# Dancing humanoid robot: product brief

**Who needs it and why**
We stage live events and build our own show equipment. Clients ask for a robot that dances among human performers, and hired machines can't be adapted or repaired by our crews. We want our own full-size, two-legged humanoid robot.

**What it must do**
- Walk, bow, kick, and bend deeply on one leg for a few seconds.
- Swing a straight leg or an empty arm through 90° in 0.4 s.
- Carry a prop of up to 2 kg in each hand. The crew fits props before the show; the robot needn't pick anything up.
- Look finished from all sides, with no cable outside that can catch a costume.

**Limits**
- Standing height 1.2 to 1.55 m.
- No more than 40 kg, so that two people can lift it.
- Two hours of dancing on a charge.
- 48 V battery, to suit the chargers that we own.
- One person changes the battery between shows, within 15 minutes.
- Level indoor stages, with dust and haze.
- A hand-operated emergency stop to ISO 13850 that cuts power to every moving joint.

**Volume and cost**
- 50 robots a year.
- Aim: 60,000 euros each for parts and labour, with tooling spread over the first year.

**Who makes it**
- Our own small machine shop and its prop-making bench.
- There is no budget for steel moulds or dies.
- We can't cut gears or wind motors.

---

## What a dance asks of the joints

I plan for 35 kg, plus 4 kg of props: 39 × 9.81 = 383 N on one foot. In a deep one-legged bend the shin leans 45°, which puts the knee 325 × sin 45° = 230 mm ahead of the ankle. The knee then needs 383 × 0.23 = 88 N m. Standing on one leg, with the hip 123 mm from the middle plane, takes 383 × 0.123 = 47 N m in hip roll.

For the kick, I take a 6.6 kg leg as an even rod 0.7 m long, with 1.1 kg m² about the hip. A 90° swing in 0.4 s needs 39 rad/s² and a top speed of 450°/s. That is 42 N m, plus 23 N m for the leg's weight: 65 N m. A 3 kg arm, 0.6 m long, needs 23 N m in the same way. The limb masses are estimates.

Size follows from mass. The heights add up to 52 + 325 + 320 + 159 + 341 + 191 = 1,388 mm. The same build scaled to the permitted 1.55 m would weigh about 49 kg, well over the limit.

## Three drives for 31 axes

One drive size everywhere would be simplest to make, but a drive strong enough for the knee weighs about 1.3 kg, and 31 of them come to 40 kg. A separate drive for each joint would fit best and cost most. I settle on three sizes of one pattern:

- Large, 88 mm across, for hips, knees and waist yaw: nine drives, 120 N m peak, 40 N m steady.
- Medium, 60 mm, for arms, ankles and waist tilt: sixteen drives, 30 and 10 N m.
- Small, 48 mm, for wrists and neck: six drives, 7 and 2.5 N m.

Motors and planetary gear sets are bought. The large motor's 6 N m through 22:1 gives 132 N m, or 120 after losses. A 100:1 strain-wave gear would also give the torque, but its motor would turn at 7,500 rpm in the kick instead of 1,650, and the rotor would feel (100/22)² = 21 times heavier at the joint. That is bad for fast reversals and landings.

One crossed-roller bearing carries each output, tilt included. A lip seal keeps stage dust out of the gears.

## Cables through the middle

A cable looped round the outside of each joint would catch costumes. Each drive is therefore hollow, with a tube of 10, 7 or 4 mm bore that turns with the output. Along each limb, a six-wire cable runs from drive to drive, carrying 48 V and the data bus, and twists inside the tube.

## Hips that fit under a narrow waist

The order of the hip axes decides the width. Yaw first needs two more upright 88 mm drives. Beside the waist's own they make 264 mm of barrel under a trunk 196 mm wide; below it, they push the other hip axes down and shorten the swinging leg. I put the pitch drives back to back across the pelvis, the roll drive behind the thigh, and the yaw drive inside it.

With a straight leg, the sole's grip limits yaw: 383 N at a friction of 1 and at most about 130 mm is 50 N m. I limit the yaw drive's current to 80 N m, which spares the thigh frame.

## Ankles worked from the shin

Standing on the tip of the sole, 130 mm ahead of the ankle, takes 383 × 0.13 = 50 N m. A medium drive on the axis gives only 30, and two large ones would put over 2 kg at the end of the leg. Instead, two medium drives in the shin work a universal joint through 25 mm cranks and rods. Together they pitch the foot; against each other they roll it. The rods act 30 mm behind the ankle and 16 mm to each side, so pitch gets 2 × 30 × 30/25 = 72 N m and roll 38.

Laid across the leg, a drive with crank, ball joint and screw head needs 81 mm, and the shin shell is at most 80 mm wide inside. The drives therefore lie fore and aft, one above the other.

Each rod carries 30/0.025 = 1,200 N with its crank level. With the toes fully up, the crank's lever shrinks to about 17 mm and the force grows to about 1,800 N. The long one, 6 mm thick and 214 mm between balls, buckles at about 2,600 N. That is only 1.4 times the load, and a buckled rod means a fall: a safe margin is missed. At 8 mm it would bear 2,600 × (8/6)⁴ = 8,200 N. But with the toes down 19° and the foot rolled 30°, the rod's centre line passes about 3 mm from the lower crank's face. The 6 mm rod has no room to spare there, and an 8 mm one needs 4 mm. The cranks or the heel pins have to be moved to make that room. The crosses are alloy steel with 8 mm pins in bronze bushes. The waist tilts by the same linkage, with 77 N m in pitch and 53 in roll.

## Arms and hands

A 2 kg prop 507 mm from the shoulder, plus the arm's own weight, takes 10 + 9 = 19 N m of the 30 available. The elbow sees 6.1 N m from the prop and the wrist 3.2. As the crew fits the props, each hand is one printed piece with curled fingers, which saves ten fingers' worth of motors.

## A trunk built round the battery

Two 4 mm plates, 82 mm apart, join the waist to shoulders and neck. The 76 mm deep pack stands between them on a milled deck. It is 158 mm wide and the plates only 132, so a pack loaded from behind would leave no back plate. It slides out sideways, behind the right flank.

The pack holds 48 × 9 = 432 Wh, which allows 216 W for two hours. Its 20 A fuse allows about 960 W, so the drives can't all peak together. The controller must cap their total current, as a blown fuse would drop the robot. The stop button on the back opens the supply to all 31 drives and leaves the computer running.

## Metal from bar and plate, skins without moulds

Load-bearing frames and brackets are milled from 7075 aluminium, and drive housings turned from it. Cage and foot plates are laser-cut. At 50 robots a year, moulds for some forty shell shapes would swallow the cost aim. Shells are printed in ABS or resin, with walls mostly 1.8 to 2.4 mm, and painted, apart from the visor and light bars. Only the shin shell isn't printed: one open, tapering shape serves both legs, so it is formed from ABS sheet over a simple former.

Computer, camera, speaker, fans, bearings, rod ends and battery are bought. The slim seals and rod ends are made to order, which adds lead time.

## Building and mending it

Each drive is built and tried on the bench, then slid into its ring and bolted from the front; four drives in the arms are held by their rear covers instead. Legs, waist, arms and head grow outward from the pelvis, each cable drawn through before its drive is closed. Most shells go on last. The price is paid in repairs: some plugs are fitted after the wires have passed the shaft, so changing an inner drive means taking a plug off its wires. The shoulder dowels lie flush, with the drive close behind them, so a shoulder mount comes out with its drive only after a cage plate is taken off.

## Check against the brief

- **Walk and bow:** to be tested.
- **One-leg bend:** to be tested. The knee needs 88 of its 120 N m, but that is over twice the steady 40. Even an upright one-leg stand takes 47 N m in hip roll, above the steady 40, so long holds overheat the motor.
- **90° in 0.4 s:** to be tested. The estimates are 65 of 120 N m for the leg and 23 of 30 for the arm.
- **2 kg in each hand:** to be tested. The torques stay within the drives' peaks, with the prop's weight in the palm. The screws of the shoulder mounts alone may slip, so two 4 mm dowels pin each mount to each cage plate; one would let it turn. Their holes are reamed with the bare frame screwed together, before drives and boards go in, as chips could short a board. At full reach 19 N m exceeds the shoulder's steady 10, and 3.2 the wrist's 2.5, so the pose must be brief.
- **Finished look:** to be tested on stage. The hip drives, the forearms and the waist and ankle linkages stay in view as plain metal. The buyer has yet to say whether that counts as finished; if not, they need covers.
- **No cable outside:** missed in places. The braided loop behind each hip would lie open, so a printed guard covers it. The guard is glued to the roll drive, and must be prised off to reach the plug beneath. Short runs still show at the waist and wrists. Stretch sleeves must cover them, clear of the joints' travel and fixed beyond waist yaw and forearm roll, which would wind them up; their cut and fixings have to be tried on a moving robot.
- **Height:** met, 1.39 m.
- **Mass:** 35 kg is an estimate; to be weighed.
- **Two hours:** to be tested. **48 V:** met by the pack, but its 13 cells in series charge to 13 × 4.2 = 54.6 V. The buyer must confirm that the chargers end there.
- **Battery change in 15 minutes:** to be tested. The pack is held by two screws from below, so it needs tools.
- **Dust and haze:** to be tested. The gears are sealed in front, but driver boards are open at their cable windows, and the trunk's boards to its vents. All must be lacquered, with their sockets masked; the model doesn't call for that yet.
- **Emergency stop:** missed. It cuts every drive, but there are no brakes, so a standing robot collapses and could fall on a performer. The crew must seat or hang it before any planned switch-off. The stop must first make it crouch, with a safety relay cutting the drives after a short fixed delay (stop category 1). The relay's circuit and place have to be worked out; tests must set the delay and show that the robot doesn't topple from any pose of the dance. Conformity with ISO 13850 is to be tested after that.
- **Among performers:** not shown. The open linkages can pinch, and a kicking foot reaches 7.9 × 0.7 = 5.5 m/s. Guards and distances have to be worked out before release.
- **50 a year:** not shown. The drives alone need 50 × 31 × 7 = 10,850 metal parts, so the shop's hours have to be added up and priced.
- **Cost:** not costed. Three shared drive sizes, fixed hands and mould-free shells serve it; the slim seals are moulded to order and may bring a tool charge. With no budget for moulds, they must be machined from rubber instead, if samples show that lips this slim can be cut. If not, the drives' noses must be redrawn for a stock seal.
- **Ankle travel:** the cranks can't give full pitch and full roll at once, so dances must be planned round that.

## It can still fall on its partners

The model that follows has no crouching stop, thicker long rod, stretch sleeves, linkage guards, lacquered boards or machined seals. All six hold up its release, the seals because the drawn ones need a mould.

design.py (build123d, millimetres) builds the pieces and their assembly, and ends with product, the parts list, where each made piece names the folder of its shop programs. Its other words: bodies: what moves as one, the first standing still; joins: how the copies of a body hold; joints: a tree, each at 0 in the pose drawn; loops: pins that close a linkage; couples: gears, screws, belts and cables; order: each copy with the way it comes from, and how far; show: about six seconds of the product at work; yearly: how many are made in a year; spec: the ratings, loads, sizes and flows of such a product; drives: what moves each axis; tools: tool points with their payload; balances: it walks, flies, swims or balances; harnesses: wires and cables with their ends, holds and runs, cut to length. Part 1 of 4:

FILE: design.py
"""A 1.38 m dancing humanoid: 31 hollow planetary drives in three sizes on a milled frame, under painted shells."""

import contextlib
import functools
import math
from bisect import bisect
from collections import defaultdict
from itertools import accumulate
from types import SimpleNamespace

from build123d import *


# Each link is drawn upright about its own axis, X forward, Y to the robot's left, Z up; limbs are drawn for the left side.

# ---------------------------------------------------------------- Skeleton

HIP_Y = 123  # middle plane to the hip roll axis
HIP_PITCH_FACE, HIP_ROLL_FACE, HIP_YAW_FACE = 77, -25, -88  # output faces, along Y, X and Z
HIP_RISE = 10  # the roll axis lies above the pitch axis
HIP_YAW_X = 8  # the yaw axis lies ahead of the hip pitch and knee axes
THIGH, SHIN, ANKLE = 330, 325, 52
KNEE_FACE = 34
CROSS_DROP = 12  # between the two pins of a universal joint
WAIST_X, WAIST_YAW_FACE, WAIST_ROLL_Z = -8, 125, 22
SHOULDER_X, SHOULDER_Y, SHOULDER_Z = 4, 144, 290
SHOULDER_FACE = 96
SHOULDER_REACH = SHOULDER_Y - SHOULDER_FACE
UPPER_ARM, ELBOW_X = 195, 15
ARM_FOOT = 48  # shoulder roll or elbow axis to the back of the next drive
WRIST_RISE, WRIST_SPAN, HAND_FACE = 42, 60, 42
NECK_X, NECK_Z, NECK_RISE, NECK_FACE = 4, 341, 38, 24

PELVIS_X, HEADING, LEAN, TIP = -55, -56, 13, -1
POSE = {"waist yaw": 1, "waist roll": -7, "waist pitch": 16, "neck yaw": 8, "neck pitch": -21}
LIMB_POSE = {
    "hip pitch": (-51, -18), "hip roll": (9, 12), "hip yaw": (13, 28), "knee": (20, 50),
    "shoulder pitch": (12, -5), "shoulder roll": (105, 103), "arm yaw": (105, 89), "elbow": (-75, -70),
    "forearm roll": (79, 103), "wrist pitch": (-8, 10), "wrist yaw": (-5, -7),
}
# Each axis has its range from the upright stance. The cranks cannot give full ankle pitch and full roll at once, and an arm swings inward only clear of the trunk
RANGE = {
    "hip pitch": (-140, 140), "hip roll": (-25, 120), "hip yaw": (-90, 90), "knee": (0, 145), "ankle pitch": (-45, 20), "ankle roll": (-30, 30),
    "waist yaw": (-90, 90), "waist roll": (-30, 30), "waist pitch": (-30, 30), "neck yaw": (-60, 60), "neck pitch": (-25, 25),
    "shoulder pitch": (-160, 160), "shoulder roll": (-10, 140), "arm yaw": (-140, 140), "elbow": (-120, 60),
    "forearm roll": (-113, 113), "wrist pitch": (-92, 92), "wrist yaw": (-92, 92),
}

# ---------------------------------------------------------------- Fits and screws

PRESS, SLIP, BOND = 0.02, 0.04, 0.06  # on the shaft's diameter: tight, located, and the gap for adhesive
LEAD = 0.4  # lead-in chamfer
RUN = 0.5  # between faces that turn on each other
CLEAR = {2: 2.4, 2.5: 2.9, 3: 3.4, 4: 4.5, 5: 5.5}  # ISO 273, medium
PITCH = {2: 0.4, 2.5: 0.45, 3: 0.5, 4: 0.7, 5: 0.8}
TAPPING_PILOT = {2.2: 1.7, 2.9: 2.3}
# Screws are of grade 10.9 or 12.9. They and the rods' ends go into metal with medium thread locker.

# ---------------------------------------------------------------- Drives


def drive_sizes(**given):
    """A drive's sizes and the planes that follow from them. The output face is z = 0, and the drive lies below it."""
    s = SimpleNamespace(**given)
    s.cap_z = -s.nose
    s.front_z = s.cap_z - s.cap
    s.gear_z = s.front_z - s.rollers[2]
    s.wall_z = s.gear_z - s.gear
    s.motor_z = s.wall_z - s.wall
    s.stator_z = s.motor_z - RUN
    s.back_z = s.stator_z - s.stator[2] - RUN - SPIGOT
    s.cover_z = s.back_z - SHIELD
    s.board_z = s.cover_z - POST
    s.magnet_z = s.stator_z - (s.stator[2] - s.rotor[2]) / 2
    s.bearing_z = (s.wall_z - LIP - ROTOR_BEARING_WIDTH, s.cover_z)
    s.seat_d, s.gear_d = s.bearing[1] - 0.01, s.rollers[1] - 0.01  # N7 and K7 bearing seats
    s.race = (s.rollers[0] + s.rollers[1]) / 2
    s.carrier_z = (s.front_z + s.gear_z) / 2
    s.mount_d = s.d + 2
    s.board_d = s.room - 2
    s.post_r = s.board_d / 2 - 3
    s.phase_r = s.room / 2 - 3.5
    return s


SHIELD, SPIGOT, LIP, LID, POST, POST_D, BOARD, PILOT = 1.5, 1, 0.8, 1.5, 4.5, 4.5, 1.2, 1.5
ROTOR_BEARING_WIDTH = 4  # 67 series
COVER_ANGLES, POST_ANGLES, PHASE_ANGLE = (45, 135, 225, 315), (90, 270), 52
# Triples are bore, outside and length; screws are size, circle and count.
LARGE = drive_sizes(
    name="Large", d=88, length=76, nose=6.5, cap=2, gear=18, wall=3, boss=66, flange=55, seal=(55, 62, 4), pilot=24,
    rollers=(50, 66, 8), stator=(59, 76, 19), rotor=(51, 58, 14), bearing=(20, 27), tube=(10, 12), shank=15, sun=16, ring=59, ratio=22,
    out=(5, 38, 6), mount=(3, 77, 6), cover=(3, 82), dowel=4, plate=9, under=4, room=73, window=26, plug="Micro-Fit", phase_step=10, rated=40, peak=120, speed=1150)
MEDIUM = drive_sizes(
    name="Medium", d=60, length=60, nose=4.5, cap=1.5, gear=12.5, wall=3, boss=45, flange=38, seal=(38, 42.5, 3), pilot=16,
    rollers=(35, 46, 5), stator=(39, 50, 14.5), rotor=(33, 38, 9.5), bearing=(15, 21), tube=(7, 8), shank=11, sun=12, ring=42, ratio=20.25,
    out=(4, 26, 6), mount=(2.5, 53, 6), cover=(2.5, 55), dowel=3, plate=6, under=3.5, room=50, window=17, plug="PH", phase_step=12, rated=10, peak=30, speed=860)
SMALL = drive_sizes(
    name="Small", d=48, length=52, nose=4.5, cap=1.5, gear=9.5, wall=3, boss=35, flange=28, seal=(28, 32.5, 3), pilot=11,
    rollers=(25, 36, 5), stator=(25, 38, 11), rotor=(19, 24, 6), bearing=(10, 15), tube=(4, 5), shank=7.5, sun=8, ring=32, ratio=25,
    out=(3, 19, 4), mount=(2, 42, 4), cover=(2, 43), dowel=2.5, plate=5, under=3, room=38, window=11, plug="GH", phase_step=14, rated=2.5, peak=7, speed=570)
HALF, WRIST_HALF = MEDIUM.length / 2, SMALL.length / 2  # output faces of the drives that lie across the arm
OUT_HEAD, MOUNT_HEAD = {5: 9, 4: 8, 3: 6.2}, {3: (6, 3), 2.5: (5, 1.5), 2: (4.2, 2)}  # counterbores
COVER_SEAT = {"Large": 12.5, "Medium": 3, "Small": 2.5}  # depth of the cover screws' seats

# ---------------------------------------------------------------- Ankle and waist linkages

CRANK_R, CRANK_FACE = 25, -22  # the cranks' drives lie fore and aft, with their output faces here
ANKLE_DRIVES = ((0, -110, 1, 90), (0, -173, -1, 30))  # y, z, the side that the crank points to, and the way that the cable leaves
WAIST_DRIVES = ((42, 72, -1, 30), (-42, 72, 1, 150))
HEEL_PIN, WAIST_PIN = (-30, 16, 6), (-32, 22, 0)  # lower ball centres, from the pitch axis
TOP_BALL, LOW_BALL, BALL_SEAT = (11, 12, 16), (14, 16, 19), 8  # ball, width over its necks, eye; from the ball's centre to the face that it is bolted on
EYE_WIDTH, EYE_LENGTH, ROD_D, ROD_THREAD = 5, 25, 6, 9
PIN_D, BUSH = 8, (10, 15, 1)  # bush: outside, flange, flange thickness
LUG, LUG_R = 8, 10
ANKLE_CROSS, WAIST_CROSS, CROSS_WIDTH = 22, 50, 22

# ---------------------------------------------------------------- Trunk frame

CAGE_X, CAGE_T, CAGE_Y = 41, 4, 66
DECK_Z, DECK_T, DECK_Y, WAIST_FRAME_Y = 110, 8, 74, 76
BATTERY, BATTERY_GRIPS = (76, 158, 124), (128, 192)
HIP_TOP = 48  # the flat on which the pelvis frame stands
HIP_BOLTS = [(WAIST_X + x, y) for x, y in ((-47, 18.5), (48, 12), (-32, 46), (32, 46))]
DECK_BOLTS = [(x, y) for x in (-12, 6) for y in (-66, 0, 66)]
DECK_EDGE, SHOULDER_EDGE, NECK_EDGE = [(y, DECK_Z + DECK_T / 2) for y in (-44, 44)], [(58, z) for z in (-6, 6)], [(y, NECK_Z - NECK_RISE - 6) for y in (-16, 16)]
CAGE_BOLTS = DECK_EDGE + NECK_EDGE + [(side * y, SHOULDER_Z + z) for side in (1, -1) for y, z in SHOULDER_EDGE]
SHOULDER_PINS = [(53.5, 0), (62.5, 0)]  # dowels that keep the shoulder mounts from slipping; their holes are reamed with the bare mounts screwed in place, before drives and boards go in
CAGE_PINS = [(side * y, SHOULDER_Z + z) for side in (1, -1) for y, z in SHOULDER_PINS]
TIE_Z, WAIST_TIE_Z = (140, 186), 56
TIE_HOLES = [(y, z) for y in (-61, 61) for z in TIE_Z] + [(y, TIE_Z[1]) for y in (-52, 52)]
BATTERY_BOLTS = [(-33, -60), (-33, 60)]
COMPUTER, COMPUTER_Z, SINK, FAN = (96, 64, 16), 156, (90, 56, 13), (40, 10, 32)  # fan: side, thickness, hole spacing
COMPUTER_HOLES, FAN_Y = [(u, v) for u in (-40, 40) for v in (-24, 24)], 22
POWER_BOARD, POWER_Z, POWER_HOLES, SPACER = (104, 66), 250, [(x, y) for x in (-47, 47) for y in (-17, 17)], 4
PELVIS_BOARD, PELVIS_BOARD_Z, PELVIS_BOARD_HOLES, PELVIS_REAR = (64, 58), 77, [(-28, -24), (28, -24)], -63
LIGHT_BOARD, LIGHT_HOLES, CHEST_LIGHT_Z = (64, 18), [(-28, 0), (28, 0)], 262
# Sockets on the boards: the middle of each, the way that it faces, and whether it is on the underside.
POWER_SOCKETS = {"legs": ((-44.5, 0), 180), "left arm": ((-36, 27.3), 90), "right arm": ((36, 27.3), 90), "left waist": ((-42, -27.3), 270), "right waist": ((42, -27.3), 270),
                 "neck": ((-14, -11), 90, True), "light": ((32, -11), 90, True), "stop": ((48.3, 0), 0), "computer": ((-22, -27.3), 270), "buses": ((20, -29.3), 270)}
BATTERY_PADS = [(-10, 6), (-10, 17)]
PELVIS_SOCKETS = {"trunk": ((-12, 16), 270, True), "left leg": ((-8, -21.5), 270), "right leg": ((8, -21.5), 270), "waist yaw": ((9, 16), 270, True)}
LIGHT_SOCKET = ((14, 5.4), 90)
PEG_D, POWER_PEGS, PELVIS_PEGS = 3, [(-46.24, -5.35), (-46.24, 5.35)], [(-8, -23.24), (8, -23.24), (-17.35, 14.26), (-6.65, 14.26), (9, 14.26)]  # Micro-Fit 3.0 headers
SPEAKER, SPEAKER_Z, SPEAKER_HOLES = (70, 36, 20), 188, [(-40, 0), (40, 0)]
STOP_AT, STOP_SEAT = (0, 76), -100
BELLY_SCREWS, CHEST_SCREWS = ([(y, z) for y in (-58, 58) for z in zs] for zs in ((130, 168), (206, 236)))
LOWER_BACK_SCREWS, UPPER_BACK_SCREWS = ([(y, z) for y in (-59, 59) for z in zs] for zs in ((121, 149), (221, 266)))
FLANK_SCREWS = [(x, DECK_Z + 3) for x in (-32, 22)]

# ---------------------------------------------------------------- Skin

WALL, FORMED_WALL, THIN_WALL, SEAM = 2.4, 2.2, 1.8, 0.6
BOSS_D, BOSS_FLOOR = 10, 3
DOWN, UP = Plane((0, 0, 0), (0, 0, -1), (1, 0, 0)), Plane((0, 0, 0), (0, 0, 1), (1, 0, 0))  # lofts along -Z and +Z, with their fronts toward +X

# Rows: distance along the link, from y to y, from back to front, fullness, parting line.
THIGH_ROWS = [(-44, -44, 44, -44, 44, 2.2, 0), (8, -47, 47, -46, 46, 2.3, 0), (48, -51, 52, -50, 50, 2.8, 0), (90, -52, 54, -52, 53, (3, 2.2), 0),
              (140, -50, 53.5, -49, 53, (3, 2.2), 0), (178, -48, 52.5, -42, 52, (3.1, 2.6), 0), (201, -46, 49.5, -27, 50, (3, 3.2), 0), (228, -44, 45.5, -14.5, 47.5, (3.2, 4), 0),
              (280, -42, 39, -13, 43, (3.4, 5), 0), (332, -38, 37, -12, 42, (3.4, 5), 0)]
THIGH_ENDS = dict(start=(40, "dome"), at=DOWN)
SHIN_ROWS = [(2, -37, 37, -12, 50, (3.4, 3.4), 0), (50, -41, 41, -27, 50, (3.6, 5), 0), (84, -42, 42, -47, 49, (4, 5), 0), (120, -42, 42, -49, 48, (4, 5.5), 0),
             (175, -40, 40, -49, 46, (4.2, 5.5), 0), (215, -35, 35, -46, 41, (4.2, 5.5), 0), (270, -29, 29, -36, 33, (4, 4), 0), (313, -27, 27, -28, 27, (4, 4), 0)]
HIP_COVER_SPLAY, HIP_COVER_SCREWS = 20, [(-10, -66), (10, -66)]
THIGH_TABS, SHIN_TABS, TAB_X = (198, 242), (78, 240, 286), 7
THIGH_SCREWS, CALF_SCREWS = [(24, -222), (24, -254)], [(0, -70), (0, -216)]
SOLE, FOOT_PLATE = 4, 4
INSOLE = SOLE + FOOT_PLATE - ANKLE
SHOE_ROWS = [(x, -y, y, SOLE - ANKLE - 4, z, n, SOLE - ANKLE - 4) for x, y, z, n in
             ((-56, 34, 12, 3.4), (-20, 37, 12, 3.6), (34, 38, 15, 3), (62, 40, 5, 2.6), (86, 40, -8, 2.6), (130, 38, -15, 2.8))]
SHOE_ENDS = dict(start=(20, "dome"), end=(32, "dome"))
HEEL_SEAM = -22
TOE_SCREWS, HEEL_SCREWS = [(56, -22), (56, 22), (100, 0)], [(-43, -12), (-43, 12)]
FOOT_BOLTS = [(x, y) for x in (-28, 30) for y in (-12.5, 12.5)]

TRUNK_ROWS = [(z, -y, y, back, front, n, 0) for z, y, back, front, n in
              ((6, 56, -76, 82, 3), (26, 75, -94, 89, (3.1, 3.8)), (60, 87, -104, 92, (3.4, 4.2)), (120, 92, -104, 94, (3.7, 4.2)), (190, 95, -99, 94, 3.8), (245, 98, -89, 87, 3.6),
               (292, 98, -74, 70, 3.4), (320, 94, -60, 59, 3.2), (335, 70, -51, 53, 2.5), (348, 48, -44, 52, 2))]
CHEST_Z, BACK_Z = 186, 54  # the slot under the chest, and the lower edge of the back plate
BELLY_FACE = [(40, 92), (83, 52, 12), (89, 0, 200), (83, -52, 12), (40, -92)]
FLANK = [(-120, -10), (36, -10), (40, 60, 60), (44, 254, 30), (-49, 254, 26), (-49, BACK_Z, 6), (-120, BACK_Z)]
COLLAR_D, COLLAR_Z, ARMHOLE_D = 88, 346, 76
CHEST_LIGHT = (7, 246, 332)  # width, from z to z

PELVIS_RINGS = [(126, -79, 45, 58, 30), (70, -90, 51, 63, 31), (-56, -76, 52, 63, 31)]  # z, back, front, half width, half width of the front face
PELVIS_SCREWS, SHIELD_SCREW, COLUMN_Y = [(-25, 41), (25, 41)], (0, 100), 51

ARM_ROWS = [(ARM_FOOT + 1.6, -35, 35, -35, 35, 2.1, 0), (108, -33.5, 33.5, -33.5, 34, 2.1, 0), (148, -29.5, 29.5, -28, 32, 2.4, 0), (190, -27, 27, -26, 32, 2.6, 0)]
ARM_SCREWS, ARM_TIE_Z = [(0, -122), (0, -146)], -135
SHOULDER_ROWS = [(2.6 - SHOULDER_REACH, -37, 37, -40, 43, 3.6, 4), (-14, -35, 35, -40, 45, 3.6, 4), (35, -34, 34, -40, 45, 3.8, 4)]

NECK_BALL, NECK_D, NECK_LEAN, NECK_DECK = 82, 78, 7, 34
HELMET_ROWS = [(z, -y, y, back, front, n, 6) for z, y, back, front, n in
               ((31, 30, -24, 55, 2.2), (48, 43, -37, 59, 2.4), (75, 50, -44, 61, 2.6), (112, 54, -51, 62, 2.7), (142, 54, -51, 66, 2.8), (160, 51, -47, 74, 2.8), (191, 48, -43, 73, 2.6))]
FACE_ROWS = [(z, -y, y, back, front, n, 6) for z, y, back, front, n in
             ((34, 31, -25, 51, 2.2), (48, 42, -36, 55, 2.4), (75, 49.5, -43.5, 58, 2.6), (112, 53.5, -50.5, 58, 2.7), (142, 53.5, -50.5, 59, 2.8), (158, 50.5, -46.5, 58, 2.8), (189, 48, -43, 56, 2.6))]
HEAD_ENDS = dict(end=(26, "dome"), at=UP, draft=0)
FACE_OPENING = [(40, 41, 16), (28, 88, 140), (28, 160, 26)]  # seen from the side
EAR, EAR_AT, EAR_FLOOR = (78, 36), (-7, 113), 46
BROW, BROW_Z = (58, 7), 136
CAMERA, CAMERA_Z, CAMERA_HOLES, MAST_X = (42, 42, 23), 98, [(-10, 0), (10, 0)], (8, 17)
CAMERA_PORT, LENS_D, LENSES = CAMERA_Z - 13, 10, [(-9, 0), (9, 0)]
HELMET_SCREWS, HEAD_BOLTS = [(-10, 156), (10, 156)], [(-10, -12), (-10, 8), (24, 0)]
HEAD_WAYS = [((-2, 22), (2, 22)), ((-26, -6), (-26, 6))]  # slots for the brow's and the camera's cables

PALM_ROWS = [(0, -17, 17, -20, 20, 2.2, 0), (12, -15, 15, -21, 21, 2.2, 0), (36, -19, 16, -31, 35, 2.6, 0), (60, -16, 15, -36, 38, 3, 0), (92, -14, 11, -36, 37, 3.4, 0)]
# Fingers: root (x, y, z), then for each knuckle its length and how far it is curled; root and tip diameter; spread.
FINGERS = [((26, -1, -66), ((40, 10), (26, 32), (24, 52)), 19, 14, 3), ((8.5, 0, -68), ((44, 8), (28, 30), (25, 52)), 19, 14.5, 0),
           ((-9, -1, -67), ((42, 10), (26, 33), (24, 55)), 18.5, 14, -3), ((-25.5, -2, -64), ((36, 12), (21, 35), (21, 56)), 17, 13, -7),
           ((16, -5, -26), ((36, 24), (27, 20), (25, 30)), 25, 16, 27)]
KNEE_PLATE, FOREARM_PLATE, WRIST_PLATE = (80, 36, 41), (62, 36, 48), (50, 36, 22)  # drop shapes: large end, small end, centre distance
HAND_SCREWS = [(x, y) for x in (-10, 10) for y in (-8, 8)]


# ---------------------------------------------------------------- Lofted bodies

def section(x, y0, y1, z0, z1, n, mid, slope, side):
    """The outline across X at x: y0 to y1 wide at height mid, z0 to z1 high. n: 2 an ellipse, 3 full, 6 nearly square; (above, below) if they differ. Both halves lean in from mid by slope, the draft."""
    y, half, edges = (y0 + y1) / 2, (y1 - y0) / 2, []
    for high, power in zip((z1 - mid, z0 - mid), n if isinstance(n, tuple) else (n, n)):
        if abs(high) < 1e-6:
            edges.append(Edge.make_line((x, y1, mid), (x, y0, mid)))
            continue
        lean = min(slope * abs(high), 0.6 * half)
        turns = [k * math.pi / 400 for k in range(401)]
        rise = [abs(math.sin(t)) ** (2 / power) if 0 < k < 400 else 0 for k, t in enumerate(turns)]
        fine = [Vector(x, y + (half - lean * r) * math.copysign(abs(math.cos(t)) ** (2 / power), math.cos(t)), mid + high * r) for t, r in zip(turns, rise)]
        run = [0, *accumulate((b - a).length for a, b in zip(fine, fine[1:]))]
        spots = [(bisect(run, s := run[-1] * k / 12) - 1, s) for k in range(1, 12)]
        points = [fine[0], *(fine[i] + (fine[i + 1] - fine[i]) * ((s - run[i]) / (run[i + 1] - run[i])) for i, s in spots), fine[-1]]
        ways = [Vector(0, -lean, way * high).normalized() * (run[-1] / 12) for way in (1, -1)]
        edges.append(Edge.make_spline(points, ways, parameters=list(range(13)), scale=False))
    return Wire([edges[side < 0], Edge.make_line((x, y0, mid), (x, y1, mid))] if side else edges)


def rounded(s, depth, how):
    """Rows that close the end s over depth: a "dome", a barrel about "y" or "z" (which narrows at its tip, for draft), or "flat" with an edge of that radius."""
    x, y0, y1, z0, z1, n, mid = s
    y, out = (y0 + y1) / 2, []
    for f in (0.12, 0.2, 0.3, 0.4, 0.5, 0.6, 0.7, 0.8, 0.87, 0.93, 0.97, 0.99, 1):
        fy, fz = {"dome": (f, f), "y": (1, f), "z": (f, 1 - (1 - f) ** 4 * 1.3), "flat": (1, 1)}[how]
        edge = abs(depth) * (1 - f) * (how == "flat")
        out.append((x + depth * (1 - math.sqrt(1 - f * f)), y + (y0 - y) * fy + edge, y + (y1 - y) * fy - edge, mid + (z0 - mid) * fz + edge, mid + (z1 - mid) * fz - edge, n, mid))
    return out


def even(rows):
    """Rows at even steps, on curves that pass through the given ones and never overshoot them: a loft through uneven sections bulges."""
    flat = [(*r[:5], *(r[5] if isinstance(r[5], tuple) else (r[5], r[5])), r[6]) for r in rows]
    steps = [math.hypot(b[0] - a[0], max(abs(v - u) for u, v in zip(a[1:5], b[1:5]))) for a, b in zip(flat, flat[1:])]
    rates = [[(v - u) / h for u, v in zip(a, b)] for a, b, h in zip(flat, flat[1:], steps)]
    slopes = [rates[0], *([2 * p * q / (p + q) if p * q > 0 else 0 for p, q in zip(a, b)] for a, b in zip(rates, rates[1:])), rates[-1]]
    out, count = [], min(max(round(sum(steps) / 15), 20), 40)
    for i in range(count):
        s, k = i * sum(steps) / (count - 1), 0
        while k < len(steps) - 1 and s > steps[k]:
            s, k = s - steps[k], k + 1
        t, h = s / steps[k], steps[k]
        r = [(1 + 2 * t) * (1 - t) ** 2 * a + t * (1 - t) ** 2 * h * p + t * t * (3 - 2 * t) * b + t * t * (t - 1) * h * q for a, b, p, q in zip(flat[k], flat[k + 1], slopes[k], slopes[k + 1])]
        out.append((*r[:5], (r[5], r[6]), r[7]))
    return out


def laid(rows, wall, start, end, past):
    rows = [(*r[:5], r[5] if len(r) > 5 else 2.5, r[6] if len(r) > 6 else (r[3] + r[4]) / 2) for r in rows]
    if wall:
        slope = lambda k, i: (rows[min(k + 1, len(rows) - 1)][i] - rows[max(k - 1, 0)][i]) / (rows[min(k + 1, len(rows) - 1)][0] - rows[max(k - 1, 0)][0])
        rows = [(r[0], *(r[i] + wall * math.hypot(1, slope(k, i)) * (1 if i % 2 else -1) for i in range(1, 5)), *r[5:]) for k, r in enumerate(rows)]
    for way, how in ((1, start), (-1, end)):
        first, rest = (rows[0], rows[1:]) if way > 0 else (rows[-1], rows[-2::-1])
        first = (first[0] + way * (wall if how else -past * bool(wall)), *first[1:])
        rows = ((rounded(first, way * max(how[0] - wall, 1), how[1]) if how else [first]) + rest)[::way]
    return even(rows)


def body(rows, wall=0.0, start=None, end=None, side=0, past=1.0, draft=1.5, at=Plane.XY):
    """A smooth solid along X through rows (x, y0, y1, z0, z1, n, mid); n and mid may be left off; mid = z0 (a flat bottom) is for solid bodies with square or dome ends only.
    start, end: (depth, "dome", "y", "z" or "flat") closes that end inside the first or last x, round or with an edge radius, and the next row lies further in than depth; None cuts it square and leaves it open.
    With wall: the room inside, which runs past an open end. side: 1 or -1 gives only what lies above or below mid; a room then reaches 1 past it, so that a half shell is the one less the other. at: where X, Y and Z lie."""
    rows = [(*r[:6], r[6] - side * bool(wall)) for r in laid(rows, wall, start, end, past)]
    near = [(rows[max(k - 1, 0)], rows[min(k + 1, len(rows) - 1)]) for k in range(len(rows))]
    steep = [min(math.hypot(1, max(abs(b[1] - a[1]), abs(b[2] - a[2])) / (b[0] - a[0])), 4) for a, b in near]
    return Solid.make_loft([at * section(*r, math.tan(math.radians(draft)) * s, side) for r, s in zip(rows, steep)])


# ---------------------------------------------------------------- Features
# Each works on the part being built. Spots and corners are (y, z) across X, (x, z) across Y and (x, y) across Z.

ADD, CUT, KEEP, APART = Mode.ADD, Mode.SUBTRACT, Mode.INTERSECT, Mode.PRIVATE
WAY = {"x": (1, 0, 0), "y": (0, 1, 0), "z": (0, 0, 1)}
FAR = 400


def across(axis, at):
    return {"x": Plane.YZ.offset(at), "y": Plane.XZ.offset(-at), "z": Plane.XY.offset(at)}[axis]


def polar(r, angles, centre=(0, 0)):
    return [(centre[0] + r * math.cos(math.radians(a)), centre[1] + r * math.sin(math.radians(a))) for a in angles]


def tangent(spot, r, way):
    """Where a line from spot touches the circle about the origin, going round it the given way; a hair inside, so that the two shapes merge."""
    return polar(r - 0.05, (math.degrees(math.atan2(spot[1], spot[0]) + way * math.acos(r / math.hypot(*spot))),))[0]


def both(half):
    """A symmetric outline from its half on the positive side."""
    return list(half) + [(-u, *rest) for u, *rest in half[::-1]]


def outline(plane, corners):
    """A polygon; a third number rounds its corner."""
    with BuildSketch(plane) as shape:
        Polygon(*[c[:2] for c in corners], align=None)
        for u, v, r in (c for c in corners if len(c) > 2):
            fillet(shape.vertices().sort_by_distance((u, v, 0))[0], r)
    return shape.sketch


def prism(axis, a, b, corners, mode=ADD):
    return extrude(outline(across(axis, min(a, b)), corners), abs(b - a), dir=WAY[axis], mode=mode)


def frame(u0, u1, v0, v1, *r):
    return [(u0, v0, *r), (u1, v0, *r), (u1, v1, *r), (u0, v1, *r)]


def block(xs, ys, zs, mode=ADD):
    return prism("z", *zs, frame(*xs, *ys), mode)


def disc(axis, a, b, d, spots=((0, 0),), mode=ADD):
    with BuildSketch(across(axis, min(a, b))) as shape:
        with Locations(*spots):
            Circle(d / 2)
    return extrude(shape.sketch, abs(b - a), dir=WAY[axis], mode=mode)


def bore(axis, a, b, d, spots=((0, 0),)):
    disc(axis, a, b, d, spots, CUT)


def slot(axis, a, b, width, p, q, mode=CUT):
    with BuildSketch(across(axis, min(a, b))) as shape:
        SlotCenterPoint(((p[0] + q[0]) / 2, (p[1] + q[1]) / 2), q, width)
    return extrude(shape.sketch, abs(b - a), dir=WAY[axis], mode=mode)


def drop(axis, a, b, sizes, angle, mode=ADD):
    """A large and a small circle joined by their tangents, the small one toward angle."""
    large, small, apart = sizes
    lean = math.degrees(math.acos((large - small) / 2 / apart))
    tip, = polar(apart, (angle,))
    p, q = polar(large / 2, (angle + lean, angle + 180, angle - lean)), polar(small / 2, (angle - lean, angle, angle + lean), tip)
    with BuildSketch(across(axis, min(a, b))) as shape:
        with BuildLine():
            ThreePointArc(*p)
            Line(p[2], q[0])
            ThreePointArc(*q)
            Line(q[2], p[0])
        make_face()
    return extrude(shape.sketch, abs(b - a), dir=WAY[axis], mode=mode)


def chamfered(profile):
    """The (radius, z) corners of a turned profile that is given as (diameter, z), with a chamfer where a third number stands."""
    corners, out = [Vector(c[0] / 2, c[1]) for c in profile], []
    for k, (c, given) in enumerate(zip(corners, profile)):
        beside = (corners[k - 1], corners[(k + 1) % len(corners)])
        out += [c + (n - c).normalized() * given[2] for n in beside] if len(given) > 2 else [c]
    return [(c.X, c.Y) for c in out]


def turned(profile, mode=ADD, at=Plane.XY):
    return revolve(outline(Plane(at.origin, at.x_dir, -at.y_dir), chamfered(profile)), Axis(at.origin, at.z_dir), mode=mode)


def hoop(inside, outside, a, b, *lead):
    """The profile of a plain ring."""
    return [(inside, a, *lead), (outside, a, *lead), (outside, b, *lead), (inside, b, *lead)]


def lead_in(axis, at, into, d, spot=(0, 0)):
    """Chamfers the mouth of a bore; into is the sign of the way in."""
    mouth = Plane(across(axis, at).from_local_coords(spot), z_dir=Vector(WAY[axis]) * into)
    turned([(0, 0), (d + 2 * LEAD, 0), (d - 2 * LEAD, 2 * LEAD), (0, 2 * LEAD)], CUT, mouth)


def mirrored(piece):
    with BuildPart() as other:
        add(piece)
        mirror(about=Plane.XZ, mode=Mode.REPLACE)
    return other.part


def posts(axis, seat, out, spots, within, d=BOSS_D):
    """Bosses from the plane of a seat out to a shell's wall."""
    add(disc(axis, seat, seat + out * FAR / 4, d, spots, APART) & within)


def screw_wells(axis, seat, out, spots, within):
    """Bosses through which M3 button screws hold a shell on the frame."""
    posts(axis, seat, out, spots, within)
    bore(axis, seat + out * BOSS_FLOOR, seat + out * FAR / 4, 6.4, spots)
    bore(axis, seat, seat + out * BOSS_FLOOR, CLEAR[3], spots)


def screw_posts(axis, seat, out, spots, within):
    """Blind bosses for 2.9 mm thread-forming screws from inside."""
    posts(axis, seat, out, spots, within, 8)
    bore(axis, seat, seat + out * 10, TAPPING_PILOT[2.9], spots)


# ---------------------------------------------------------------- Drive pieces


def bolt_circle(screws, angle=0, centre=(0, 0)):
    """Evenly spaced holes that straddle the direction angle."""
    _, circle, count = screws
    return polar(circle / 2, [angle + 360 * (k + 0.5) / count for k in range(count)], centre)


def cover_holes(s):
    return polar(s.cover[1] / 2, COVER_ANGLES)


def post_spots(s):
    return polar(s.post_r, POST_ANGLES)


def phase_spots(s):
    return polar(s.phase_r, (PHASE_ANGLE - s.phase_step, PHASE_ANGLE, PHASE_ANGLE + s.phase_step))


def housing_profile(s):
    """Gear room in front of the middle wall, motor room behind it."""
    mouth, step, seat = s.front_z - LIP, s.magnet_z + RUN, s.wall_z - LIP
    return [(s.gear_d, mouth, LEAD), (s.d, mouth, 0.3), (s.d, s.back_z, 0.3), (s.stator[1], s.back_z, LEAD), (s.stator[1], step), (s.stator[1] - 2, step),
            (s.stator[1] - 2, s.motor_z), (s.seat_d, s.motor_z, 0.3), (s.seat_d, seat), (s.bearing[1] - 2, seat), (s.bearing[1] - 2, s.wall_z), (s.gear_d, s.wall_z)]


def cap_profile(s):
    """It clamps the output bearing's outer ring, over a foil shim that is chosen to the ring's width and not drawn"""
    mouth, seal = s.front_z - LIP, -RUN - s.seal[2]
    return [(s.seal[1], -RUN, 0.3), (s.boss - SLIP, -RUN, LEAD), (s.boss - SLIP, s.cap_z), (s.d, s.cap_z), (s.d, mouth), (s.rollers[1] + SLIP, mouth, 0.3),
            (s.rollers[1] + SLIP, s.front_z), (s.race + 0.5, s.front_z), (s.race + 0.5, seal), (s.seal[1], seal)]


def tube_top(s):
    return s.carrier_z + 4


def flange_profile(s):
    """Its bore flares, so that the cable leaves in a bend."""
    end = s.carrier_z + 0.1
    return [(s.pilot - 3, PILOT), (s.pilot - SLIP, PILOT, LEAD), (s.pilot - SLIP, 0), (s.flange, 0, LEAD), (s.flange, s.front_z), (s.rollers[0] + PRESS, s.front_z),
            (s.rollers[0] + PRESS, end, LEAD), (s.tube[1] + 0.1, end, 0.3), (s.tube[1] + 0.1, tube_top(s)), (s.tube[0], tube_top(s)), (s.tube[0], tube_top(s) + 0.8)]


def shaft_profile(s):
    journal, shoulder, hub = s.bearing[0] + PRESS / 2, s.bearing[0] + 2, s.rotor[0] - BOND
    front, rear, end = s.bearing_z[0], s.bearing_z[1] + ROTOR_BEARING_WIDTH + 0.2, s.magnet_z - s.rotor[2]  # the rear shoulder stands clear, so that no tolerance loads the balls
    return [(s.shank, s.wall_z, 0.3), (journal, s.wall_z, 0.3), (journal, front), (shoulder, front), (shoulder, s.magnet_z + LIP), (s.rotor[0] + 2, s.magnet_z + LIP), (s.rotor[0] + 2, s.magnet_z),
            (hub, s.magnet_z), (hub, end, LEAD), (shoulder, end), (shoulder, rear), (journal, rear), (journal, s.cover_z - 2.6, 0.3), (s.shank, s.cover_z - 2.6)]


def shield_profile(s):
    """As turned; the rear boss is then milled down to a spigot and two posts."""
    boss, nose = s.bearing[1] + 3, s.cover_z + ROTOR_BEARING_WIDTH
    return [(s.seat_d, nose, 0.3), (boss, nose), (boss, s.back_z + SPIGOT), (s.stator[1] - SLIP, s.back_z + SPIGOT, 0.3), (s.stator[1] - SLIP, s.back_z), (s.d, s.back_z), (s.d, s.cover_z),
            (s.room - SLIP, s.cover_z), (s.room - SLIP, s.board_z), (s.bearing[1] - 2, s.board_z), (s.bearing[1] - 2, s.cover_z), (s.seat_d, s.cover_z)]


def cover_profile(s):
    back, seat = -s.length, COVER_SEAT[s.name] - s.length
    outside = [(s.d, seat), (s.room + 3, seat), (s.room + 3, back, 2)] if s is LARGE else [(s.d, back, LEAD)]
    return [(s.room, s.cover_z, 0.3), (s.d, s.cover_z, 0.3), *outside, (0, back), (0, back + LID), (s.room, back + LID, 2 if s is LARGE else 3)]


def housing(s):
    with BuildPart() as part:
        turned(housing_profile(s))
        bore("z", s.front_z - LIP, s.front_z - LIP - 3.2 * s.mount[0], s.mount[0], bolt_circle(s.mount))
        bore("z", s.back_z, s.back_z + 3.6 * s.cover[0], s.cover[0], cover_holes(s))
    return part.part


def front_cap(s):
    with BuildPart() as part:
        turned(cap_profile(s))
        bore("z", 0, s.gear_z, CLEAR[s.mount[0]], bolt_circle(s.mount))
    return part.part


def output_flange(s):
    with BuildPart() as part:
        turned(flange_profile(s))
        bore("z", 0, s.gear_z, CLEAR[s.out[0]], bolt_circle(s.out))
        bore("z", 0, s.gear_z, s.dowel - PRESS, [(-s.out[1] / 2, 0)])
    return part.part


def rotor_shaft(s):
    with BuildPart() as part:
        turned(shaft_profile(s))
    return part.part


def end_shield(s):
    with BuildPart() as part:
        turned(shield_profile(s))
        bore("z", s.cover_z - SPIGOT, s.board_z, s.d)
        disc("z", s.cover_z - SPIGOT, s.board_z, POST_D, post_spots(s))
        bore("z", s.motor_z, s.board_z, 2, post_spots(s))
        bore("z", s.motor_z, s.board_z, CLEAR[s.cover[0]], cover_holes(s) + phase_spots(s))
    return part.part


def rear_cover(s):
    with BuildPart() as part:
        turned(cover_profile(s))
        bore("z", s.cover_z, -s.length, CLEAR[s.cover[0]], cover_holes(s))
        if s is not LARGE:
            for x, y in cover_holes(s):
                slot("z", -s.length, COVER_SEAT[s.name] - s.length, MOUNT_HEAD[s.cover[0]][0], (x, y), (2 * x, 2 * y))
        floor = -s.length + (0 if s is MEDIUM else LID + 1)  # the medium cover also lets its cable out backward
        prism("z", s.cover_z, floor, frame(s.room / 2 - 7, s.d, -s.window / 2, s.window / 2, 3.5), CUT)
    return part.part


def ring(inside, outside, a, b):
    with BuildPart() as part:
        turned(hoop(inside, outside, a, b))
    return part.part


def tube_ends(s):
    return s.board_z + 0.3, tube_top(s)


def cable_tube(s):
    return ring(*s.tube, *tube_ends(s))


def driver_board(s):
    with BuildPart() as board:
        disc("z", 0, BOARD, s.board_d)
        bore("z", 0, BOARD, s.tube[1] + 2)
        bore("z", 0, BOARD, 2.2, post_spots(s))
        bore("z", 0, BOARD, 1.2, [(x, -y) for x, y in phase_spots(s)])
    return board.part


def make_large_housing():
    return housing(LARGE)


def make_large_front_cap():
    return front_cap(LARGE)


def make_large_output_flange():
    return output_flange(LARGE)


def make_large_rotor_shaft():
    return rotor_shaft(LARGE)


def make_large_end_shield():
    return end_shield(LARGE)


def make_large_rear_cover():
    return rear_cover(LARGE)


def make_large_cable_tube():
    return cable_tube(LARGE)


def make_large_driver_board():
    return driver_board(LARGE)


def make_medium_housing():
    return housing(MEDIUM)


def make_medium_front_cap():
    return front_cap(MEDIUM)


def make_medium_output_flange():
    return output_flange(MEDIUM)


def make_medium_rotor_shaft():
    return rotor_shaft(MEDIUM)


def make_medium_end_shield():
    return end_shield(MEDIUM)


def make_medium_rear_cover():
    return rear_cover(MEDIUM)


def make_medium_cable_tube():
    return cable_tube(MEDIUM)


def make_medium_driver_board():
    return driver_board(MEDIUM)


def make_small_housing():
    return housing(SMALL)


def make_small_front_cap():
    return front_cap(SMALL)


def make_small_output_flange():
    return output_flange(SMALL)


def make_small_rotor_shaft():
    return rotor_shaft(SMALL)


def make_small_end_shield():
    return end_shield(SMALL)


def make_small_rear_cover():
    return rear_cover(SMALL)


def make_small_cable_tube():
    return cable_tube(SMALL)


def make_small_driver_board():
    return driver_board(SMALL)


# Bought parts of the drives


def stator(s):
    """Laminations with twelve coils; its three phases end in pins that are soldered into the driver board."""
    inside, outside, length = s.stator
    with BuildPart() as part:
        turned(hoop(inside + 2, outside - 4, s.stator_z, s.stator_z - length))
        with BuildSketch(Plane.XY.offset(s.stator_z)):
            with PolarLocations(outside / 2, 12, PHASE_ANGLE + s.phase_step / 2):
                Rectangle(outside / 2, 1)
        extrude(amount=-length, mode=CUT)
        turned(hoop(inside, outside - BOND, s.magnet_z + RUN, s.magnet_z - s.rotor[2] - RUN))
        disc("z", s.stator_z - length, s.board_z - BOARD - 0.6, 1, phase_spots(s))
    return part.part


def rotor_magnet(s):
    return ring(*s.rotor[:2], s.magnet_z, s.magnet_z - s.rotor[2])


def race(sizes, outer):
    """One ring of a rolling bearing on z = 0; the rolling elements are drawn as a ridge on the inner ring."""
    inside, outside, width = sizes
    track, edge = (inside + outside) / 2 + (0.02 if outer else -0.02), outside if outer else inside
    land = track + (0.6 if outer else -0.6)
    flank = width / 4 - (land - track) / 2
    with BuildPart() as part:
        turned([(edge, 0, 0.25), (land, 0), (land, width / 2 - flank), (track + width / 2, width / 2), (land, width / 2 + flank), (land, width), (edge, width, 0.25)])
    return part.part


def ring_gear(s):
    with BuildPart() as part:
        turned(hoop(s.ring, s.gear_d - SLIP, s.gear_z, s.wall_z, 0.3))
    return part.part


def sun_gear(s):
    inside, top = s.tube[1] + 0.6, s.wall_z + s.gear / 4
    with BuildPart() as part:
        turned([(inside, top), (s.sun, top), (s.sun, s.wall_z), (s.shank - SLIP, s.wall_z), (s.shank - SLIP, s.wall_z - 10, 0.3), (inside, s.wall_z - 10)])
    return part.part


def carrier_back(s):
    return s.carrier_z - (9 if s is LARGE else 5)


def planet_carrier(s):
    """The output carrier with the planets of both stages, the first carrier and the second sun, all at their pitch circles."""
    inside, web = s.tube[1] + 0.6, s.wall_z + s.gear / 4 + 0.2
    with BuildPart() as part:
        turned([(inside, s.carrier_z), (s.rollers[0], s.carrier_z, 0.3), (s.rollers[0], s.gear_z), (s.race - 1, s.gear_z), (s.race - 1, carrier_back(s)), (s.sun - 0.4, carrier_back(s)),
                (s.sun - 0.4, web + 0.8), (s.ring - 6, web + 0.8), (s.ring - 6, web), (inside, web)])
        bore("z", s.carrier_z, carrier_back(s), s.out[0], bolt_circle(s.out))
        disc("z", carrier_back(s), s.wall_z + 0.3, (s.ring - s.sun) / 2 - 0.2, polar((s.ring + s.sun) / 4, (0, 120, 240)))
    return part.part


def lip_seal(s):
    """A slim grease seal, moulded to order. Its lip is 0.6 smaller than the flange, and is drawn as fitted"""
    inside, outside, width = s.seal
    with BuildPart() as part:
        turned([(inside + 1, -RUN), (outside, -RUN), (outside, -RUN - width, 0.3), (inside + 1, -RUN - width), (inside, -RUN - width + 1)])
    return part.part


def rotor_encoder_ring(s):
    return ring(s.bearing[0] + BOND, s.bearing[0] + 4, s.cover_z - 1.3, s.cover_z - 2.6)


def output_encoder_ring(s):
    return ring(s.tube[1] + BOND, s.tube[1] + 3, s.cover_z - 2.9, s.cover_z - 4.2)


# ---------------------------------------------------------------- Frame
# In both seats face is the drive's output face along axis, out the sign of the way it looks, and angle the way its cable goes.


def output_seat(s, axis, face, out, angle, centre=(0, 0), depth=None, pocket=True, groove=0, under=None):
    """Pilot bore, bolt holes and dowel hole for a drive's output flange, with room for the heads and a groove for the cable."""
    floor, top = face + out * (under or s.under), face + out * (depth or s.plate)
    holes = bolt_circle(s.out, angle, centre)
    bore(axis, face, top, s.pilot, [centre])
    lead_in(axis, face, out, s.pilot, centre)
    bore(axis, face, floor, CLEAR[s.out[0]], holes)
    bore(axis, face, top, s.dowel + 0.1, polar(s.out[1] / 2, (angle + 180,), centre))
    if pocket:
        bore(axis, floor, top, math.ceil(s.out[1] + OUT_HEAD[s.out[0]] + 0.5), [centre])
    elif floor != top:
        bore(axis, floor, top, OUT_HEAD[s.out[0]], holes)
    if groove:
        slot(axis, floor, top, CABLE_WAY, centre, *polar(groove, (angle,), centre))


def mount_seat(s, axis, face, out, angle, centre=(0, 0), depth=None, lead=True):
    """Room for a drive's barrel, the bore for its cap's pilot, and counterbored holes for its screws."""
    front, back = face - out * RUN, face - out * s.nose
    holes, (head, sunk) = bolt_circle(s.mount, angle, centre), MOUNT_HEAD[s.mount[0]]
    bore(axis, back, back - out * (depth or s.length), s.d + 1, [centre])
    bore(axis, front, back, s.boss, [centre])
    if lead:
        lead_in(axis, back, out, s.boss, centre)
    bore(axis, front, back, CLEAR[s.mount[0]], holes)
    bore(axis, front, front - out * sunk, head, holes)


def standing_ring(s, axis, face, foot):
    """The plate that a drive is bolted to, running down to a foot of that half width and height."""
    disc(axis, face - s.nose, face - RUN, s.mount_d)
    prism(axis, face - s.nose, face - RUN, both([foot, tangent(foot, s.mount_d / 2, 1)]))


CABLE_WAY = 8
FORK = CROSS_WIDTH / 2 + BUSH[2] + 0.05  # inner face of a fork's lug
WAIST_FORK = WAIST_CROSS / 2 + BUSH[2] + 0.05
HIP_CABLE_HOLE, SHIN_CABLE_HOLE, SHIN_GRIP_Y, GRIP = (-38, 35), (0, -51), 30, 6
YOKE = 12  # thickness of the hip roll bracket
YAW_FLOOR = HIP_YAW_FACE - LARGE.length - 11  # the yaw drive slides in with its dowel under the ring, and is then lifted


@functools.cache
def make_left_hip_mount():
    with BuildPart() as mount:
        r = LARGE.d / 2 + 2.5
        disc("y", 0.2, HIP_PITCH_FACE - RUN, 2 * r)
        prism("y", 0.2, 30, [(PELVIS_REAR, HIP_TOP), (45, HIP_TOP), tangent((45, HIP_TOP), r, -1), tangent((PELVIS_REAR, 34), r, 1), (PELVIS_REAR, 34)])
        prism("y", 30, 53, [(-47, HIP_TOP), (30, HIP_TOP), tangent((30, HIP_TOP), r, -1), tangent((-47, HIP_TOP), r, 1)])
        mount_seat(LARGE, "y", HIP_PITCH_FACE, 1, 180)
        block((-FAR, -30), (0, 14), (-11, 11), CUT)  # cable way
        bore("z", HIP_TOP, HIP_TOP - 13, 5, HIP_BOLTS[:3])
        bore("z", HIP_TOP, 20, 5, HIP_BOLTS[3:])
        bore("x", PELVIS_REAR, PELVIS_REAR + 9, 3, PELVIS_SCREWS[1:])
    return mount.part


def make_right_hip_mount():
    return mirrored(make_left_hip_mount())


def make_pelvis_frame():
    """Ties the two hip mounts together, and carries the waist's yaw drive on two columns."""
    top = WAIST_YAW_FACE - RUN
    with BuildPart() as part:
        prism("z", HIP_TOP, HIP_TOP + 8, [(WAIST_X + x, y, 6) for x, y in ((54, 18), (36, 52), (-38, 52), (-55, 34), (-55, -34), (-38, -52), (36, -52), (54, -18))])
        block((WAIST_X - 20, WAIST_X + 20), (-COLUMN_Y, COLUMN_Y), (HIP_TOP, top))
        disc("z", WAIST_YAW_FACE - LARGE.nose, top, LARGE.mount_d, [(WAIST_X, 0)])
        mount_seat(LARGE, "z", WAIST_YAW_FACE, 1, 180, (WAIST_X, 0))
        block((-FAR, WAIST_X), (-LARGE.window / 2, LARGE.window / 2), (HIP_TOP, HIP_TOP + 8), CUT)  # cable way
        bore("z", HIP_TOP, HIP_TOP + 8, CLEAR[5], [(x, side * y) for x, y in HIP_BOLTS for side in (1, -1)])
        bore("x", PELVIS_REAR, PELVIS_REAR + 9, 3, [(x, PELVIS_BOARD_Z + y) for x, y in PELVIS_BOARD_HOLES])
        bore("y", -FAR, FAR, 3, [SHIELD_SCREW])
    return part.part


@functools.cache
def make_left_hip_pitch_bracket():
    face, back = HIP_PITCH_FACE - HIP_Y, HIP_ROLL_FACE - LARGE.nose
    with BuildPart() as part:
        prism("y", face, face + LARGE.plate, [(back, -26 - HIP_RISE), (26, -26 - HIP_RISE, 25), (26, 26 - HIP_RISE, 25), (back, 26 - HIP_RISE)])
        prism("x", back, HIP_ROLL_FACE - RUN, [(face, -45, 8), (45, -45, 44), (45, 45, 44), (face, 45, 8)])
        output_seat(LARGE, "y", face, 1, 120, (0, -HIP_RISE), pocket=False)
        mount_seat(LARGE, "x", HIP_ROLL_FACE, 1, 120)
        bore("x", back, HIP_ROLL_FACE, CABLE_WAY, [HIP_CABLE_HOLE])
    return part.part


def make_right_hip_pitch_bracket():
    return mirrored(make_left_hip_pitch_bracket())


def make_hip_roll_bracket():
    front, deck = HIP_ROLL_FACE + YOKE, HIP_YAW_FACE + LARGE.plate
    with BuildPart() as part:
        disc("x", HIP_ROLL_FACE, front, 56)
        prism("x", HIP_ROLL_FACE, front, both([(27.5, -5), (24, -26, 30), (17, -40, 20), (17, deck + 9, 10), (28, deck), (28, HIP_YAW_FACE)]))
        prism("z", HIP_YAW_FACE, deck, [(front, -28), (HIP_YAW_X + 28, -28, 27), (HIP_YAW_X + 28, 28, 27), (front, 28)])
        output_seat(LARGE, "x", HIP_ROLL_FACE, 1, 270, depth=YOKE, pocket=False)
        output_seat(LARGE, "z", HIP_YAW_FACE, 1, 180, (HIP_YAW_X, 0), pocket=False, under=LARGE.plate)
        bore("x", HIP_ROLL_FACE, front, CLEAR[3], HIP_COVER_SCREWS)
    return part.part


@functools.cache
def make_left_thigh_frame():
    """A half tube beside the yaw drive, and a channel from there down to the knee ring."""
    top, floor, outer = HIP_YAW_FACE - RUN, YAW_FLOOR, KNEE_FACE - RUN
    with BuildPart() as part:
        disc("z", top, floor - 9, LARGE.d + 10)
        prism("y", -FAR, FAR, [(-60, top), (-27, floor), (-22, floor - 9), (-22, -FAR), (-60, -FAR)], CUT)
        prism("x", -FAR, FAR, [(-60, top - 6), (12, top - 6, 18), (12, -FAR), (-60, -FAR)], CUT)
        block((-HIP_YAW_X, 24), (12, outer), (floor - 9, -THIGH + 20))
        disc("y", KNEE_FACE - LARGE.nose, outer, LARGE.mount_d, [KNEE_AT])
        prism("y", 18, outer, [(-18, -THIGH + 40), (-18, -THIGH + 46, 3), (-HIP_YAW_X, -THIGH + 49), (-HIP_YAW_X, -THIGH + 40)])  # gusset against the leg's twist
        mount_seat(LARGE, "z", HIP_YAW_FACE, 1, -45, depth=HIP_YAW_FACE - LARGE.nose - floor, lead=False)  # the cap's own chamfer leads in
        mount_seat(LARGE, "y", KNEE_FACE, 1, 75, KNEE_AT)
        prism("y", 0, outer - 7, frame(-2, 19, floor - 20, -THIGH + 56, 6), CUT)
        bore("x", -HIP_YAW_X, 0, 3, THIGH_SCREWS)
    return part.part


def make_right_thigh_frame():
    return mirrored(make_left_thigh_frame())


def fork(z, throat):
    """Parts a frame's lower end into the two lugs of a universal joint."""
    prism("x", -FAR, FAR, frame(-FORK, FORK, z - 40, z + throat, 6), CUT)
    bore("y", -FAR, FAR, BUSH[0], [(0, z)])


WEB_X, RAIL_X = CRANK_FACE + RUN, 14  # back and front of the frames that carry the crank drives


@functools.cache
def make_left_shin_frame():
    """A channel round the two ankle drives, from the knee plate down to the ankle fork."""
    with BuildPart() as part:
        rail = [(32, -87, 10), (35.5, -96, 10), (35.5, -188, 60), (FORK + LUG, -258, 60), (FORK + LUG, -SHIN - LUG_R)]
        prism("x", WEB_X, RAIL_X, [(8, -64, 10), (22, -46), (KNEE_FACE, -46), (KNEE_FACE, -66), (32, -74, 10), *both(rail), (-32, -64, 16)])
        prism("y", -FAR, FAR, [(-14, -46), (WEB_X, -62), (WEB_X, -225), (-LUG_R, -280, 40), (-LUG_R, -SHIN - LUG_R, 9.5), (LUG_R, -SHIN - LUG_R, 9.5), (LUG_R, -280, 40), (RAIL_X, -225), (RAIL_X, -46)], KEEP)
        drop("y", KNEE_FACE, KNEE_FACE + LARGE.plate, KNEE_PLATE, 270)
        output_seat(LARGE, "y", KNEE_FACE, 1, 270, groove=-SHIN_CABLE_HOLE[1])
        bore("y", 0, FAR, CABLE_WAY, [SHIN_CABLE_HOLE])
        for y, z, _, window in ANKLE_DRIVES:
            mount_seat(MEDIUM, "x", CRANK_FACE, -1, window, (y, z))
        block((WEB_X + 4, FAR), (-20, 20), (ANKLE_DRIVES[0][1], ANKLE_DRIVES[1][1]), CUT)
        prism("x", -7, FAR, both([(26, -209, 6), (15, -258, 40), (15, -290, 6)]), CUT)
        fork(-SHIN, 27)
        bore("x", WEB_X, WEB_X + 9, 3, CALF_SCREWS)
    return part.part


def make_right_shin_frame():
    return mirrored(make_left_shin_frame())


def cross(length):
    """The pitch pin passes at z = 0, the roll pin below it."""
    half, top, bottom = CROSS_WIDTH / 2, 8, -CROSS_DROP - 8
    with BuildPart() as part:
        prism("y", -half, half, both([(7, top, 4), (length / 2, -CROSS_DROP + 8), (length / 2, bottom)]))
        bore("y", -half, half, PIN_D - PRESS)
        bore("x", -length, length, PIN_D - PRESS, [(0, -CROSS_DROP)])
        for side in (1, -1):
            lead_in("y", side * half, -side, PIN_D)
            lead_in("x", side * length / 2, -side, PIN_D, (0, -CROSS_DROP))
    return part.part


def make_ankle_cross():
    return cross(ANKLE_CROSS)


def make_waist_cross():
    return cross(WAIST_CROSS)

def make_foot_block():
    """The roll fork, with a horn at the heel for the two rods."""
    x, y, z = HEEL_PIN
    half, base = y - BALL_SEAT, INSOLE + 7
    with BuildPart() as part:
        prism("z", INSOLE, base, frame(-36, 37, -18, 18, 4))
        for side in (1, -1):
            prism("x", side * FORK, side * (FORK + LUG), both([(half, base), (half, half + 1 - CROSS_DROP, half - 0.5)]))
        prism("y", -half, half, [(-FORK - LUG, base), (-FORK - LUG, z + 6, 8), (x - 6, z + 6, 5), (x - 6, base)])
        bore("x", -FAR, FAR, BUSH[0], [(0, -CROSS_DROP)])
        bore("y", -half, half, 5, [(x, z)])
        bore("z", INSOLE, base, 5, FOOT_BOLTS)
    return part.part


def make_foot_plate():
    with BuildPart() as plate:
        prism("z", 0, FOOT_PLATE, [(-52, -30, 24), (60, -33.5, 200), (125, -33, 32), (125, 33, 32), (60, 33.5, 200), (-52, 30, 24)])
        bore("z", 0, FOOT_PLATE, CLEAR[5], FOOT_BOLTS)
        bore("z", 0, FOOT_PLATE, CLEAR[3], TOE_SCREWS + HEEL_SCREWS)
    return plate.part


def make_crank():
    with BuildPart() as part:
        drop("z", 0, MEDIUM.plate, (39, 13, CRANK_R), 0)
        output_seat(MEDIUM, "z", 0, 1, 0)
        bore("z", 0, MEDIUM.plate, 5, [(CRANK_R, 0)])
    return part.part


ROD_X = CRANK_FACE - MEDIUM.plate - BALL_SEAT
ROD_SPAN = {"Long rod": 214, "Short rod": 151, "Waist rod": 72}  # ball to ball


def rod_profile(span):
    end = span / 2 - EYE_LENGTH
    half = [(0, end + ROD_THREAD), (5, end + ROD_THREAD, 0.6), (5, end + 2), (3.8, end + 2), (3.8, end), (ROD_D, end)]
    return half + [(d, -z, *lead) for d, z, *lead in half[::-1]]


def rod(span):
    with BuildPart() as part:
        turned(rod_profile(span))
    return part.part


def make_long_rod():
    return rod(ROD_SPAN["Long rod"])


def make_short_rod():
    return rod(ROD_SPAN["Short rod"])


def make_waist_rod():
    return rod(ROD_SPAN["Waist rod"])
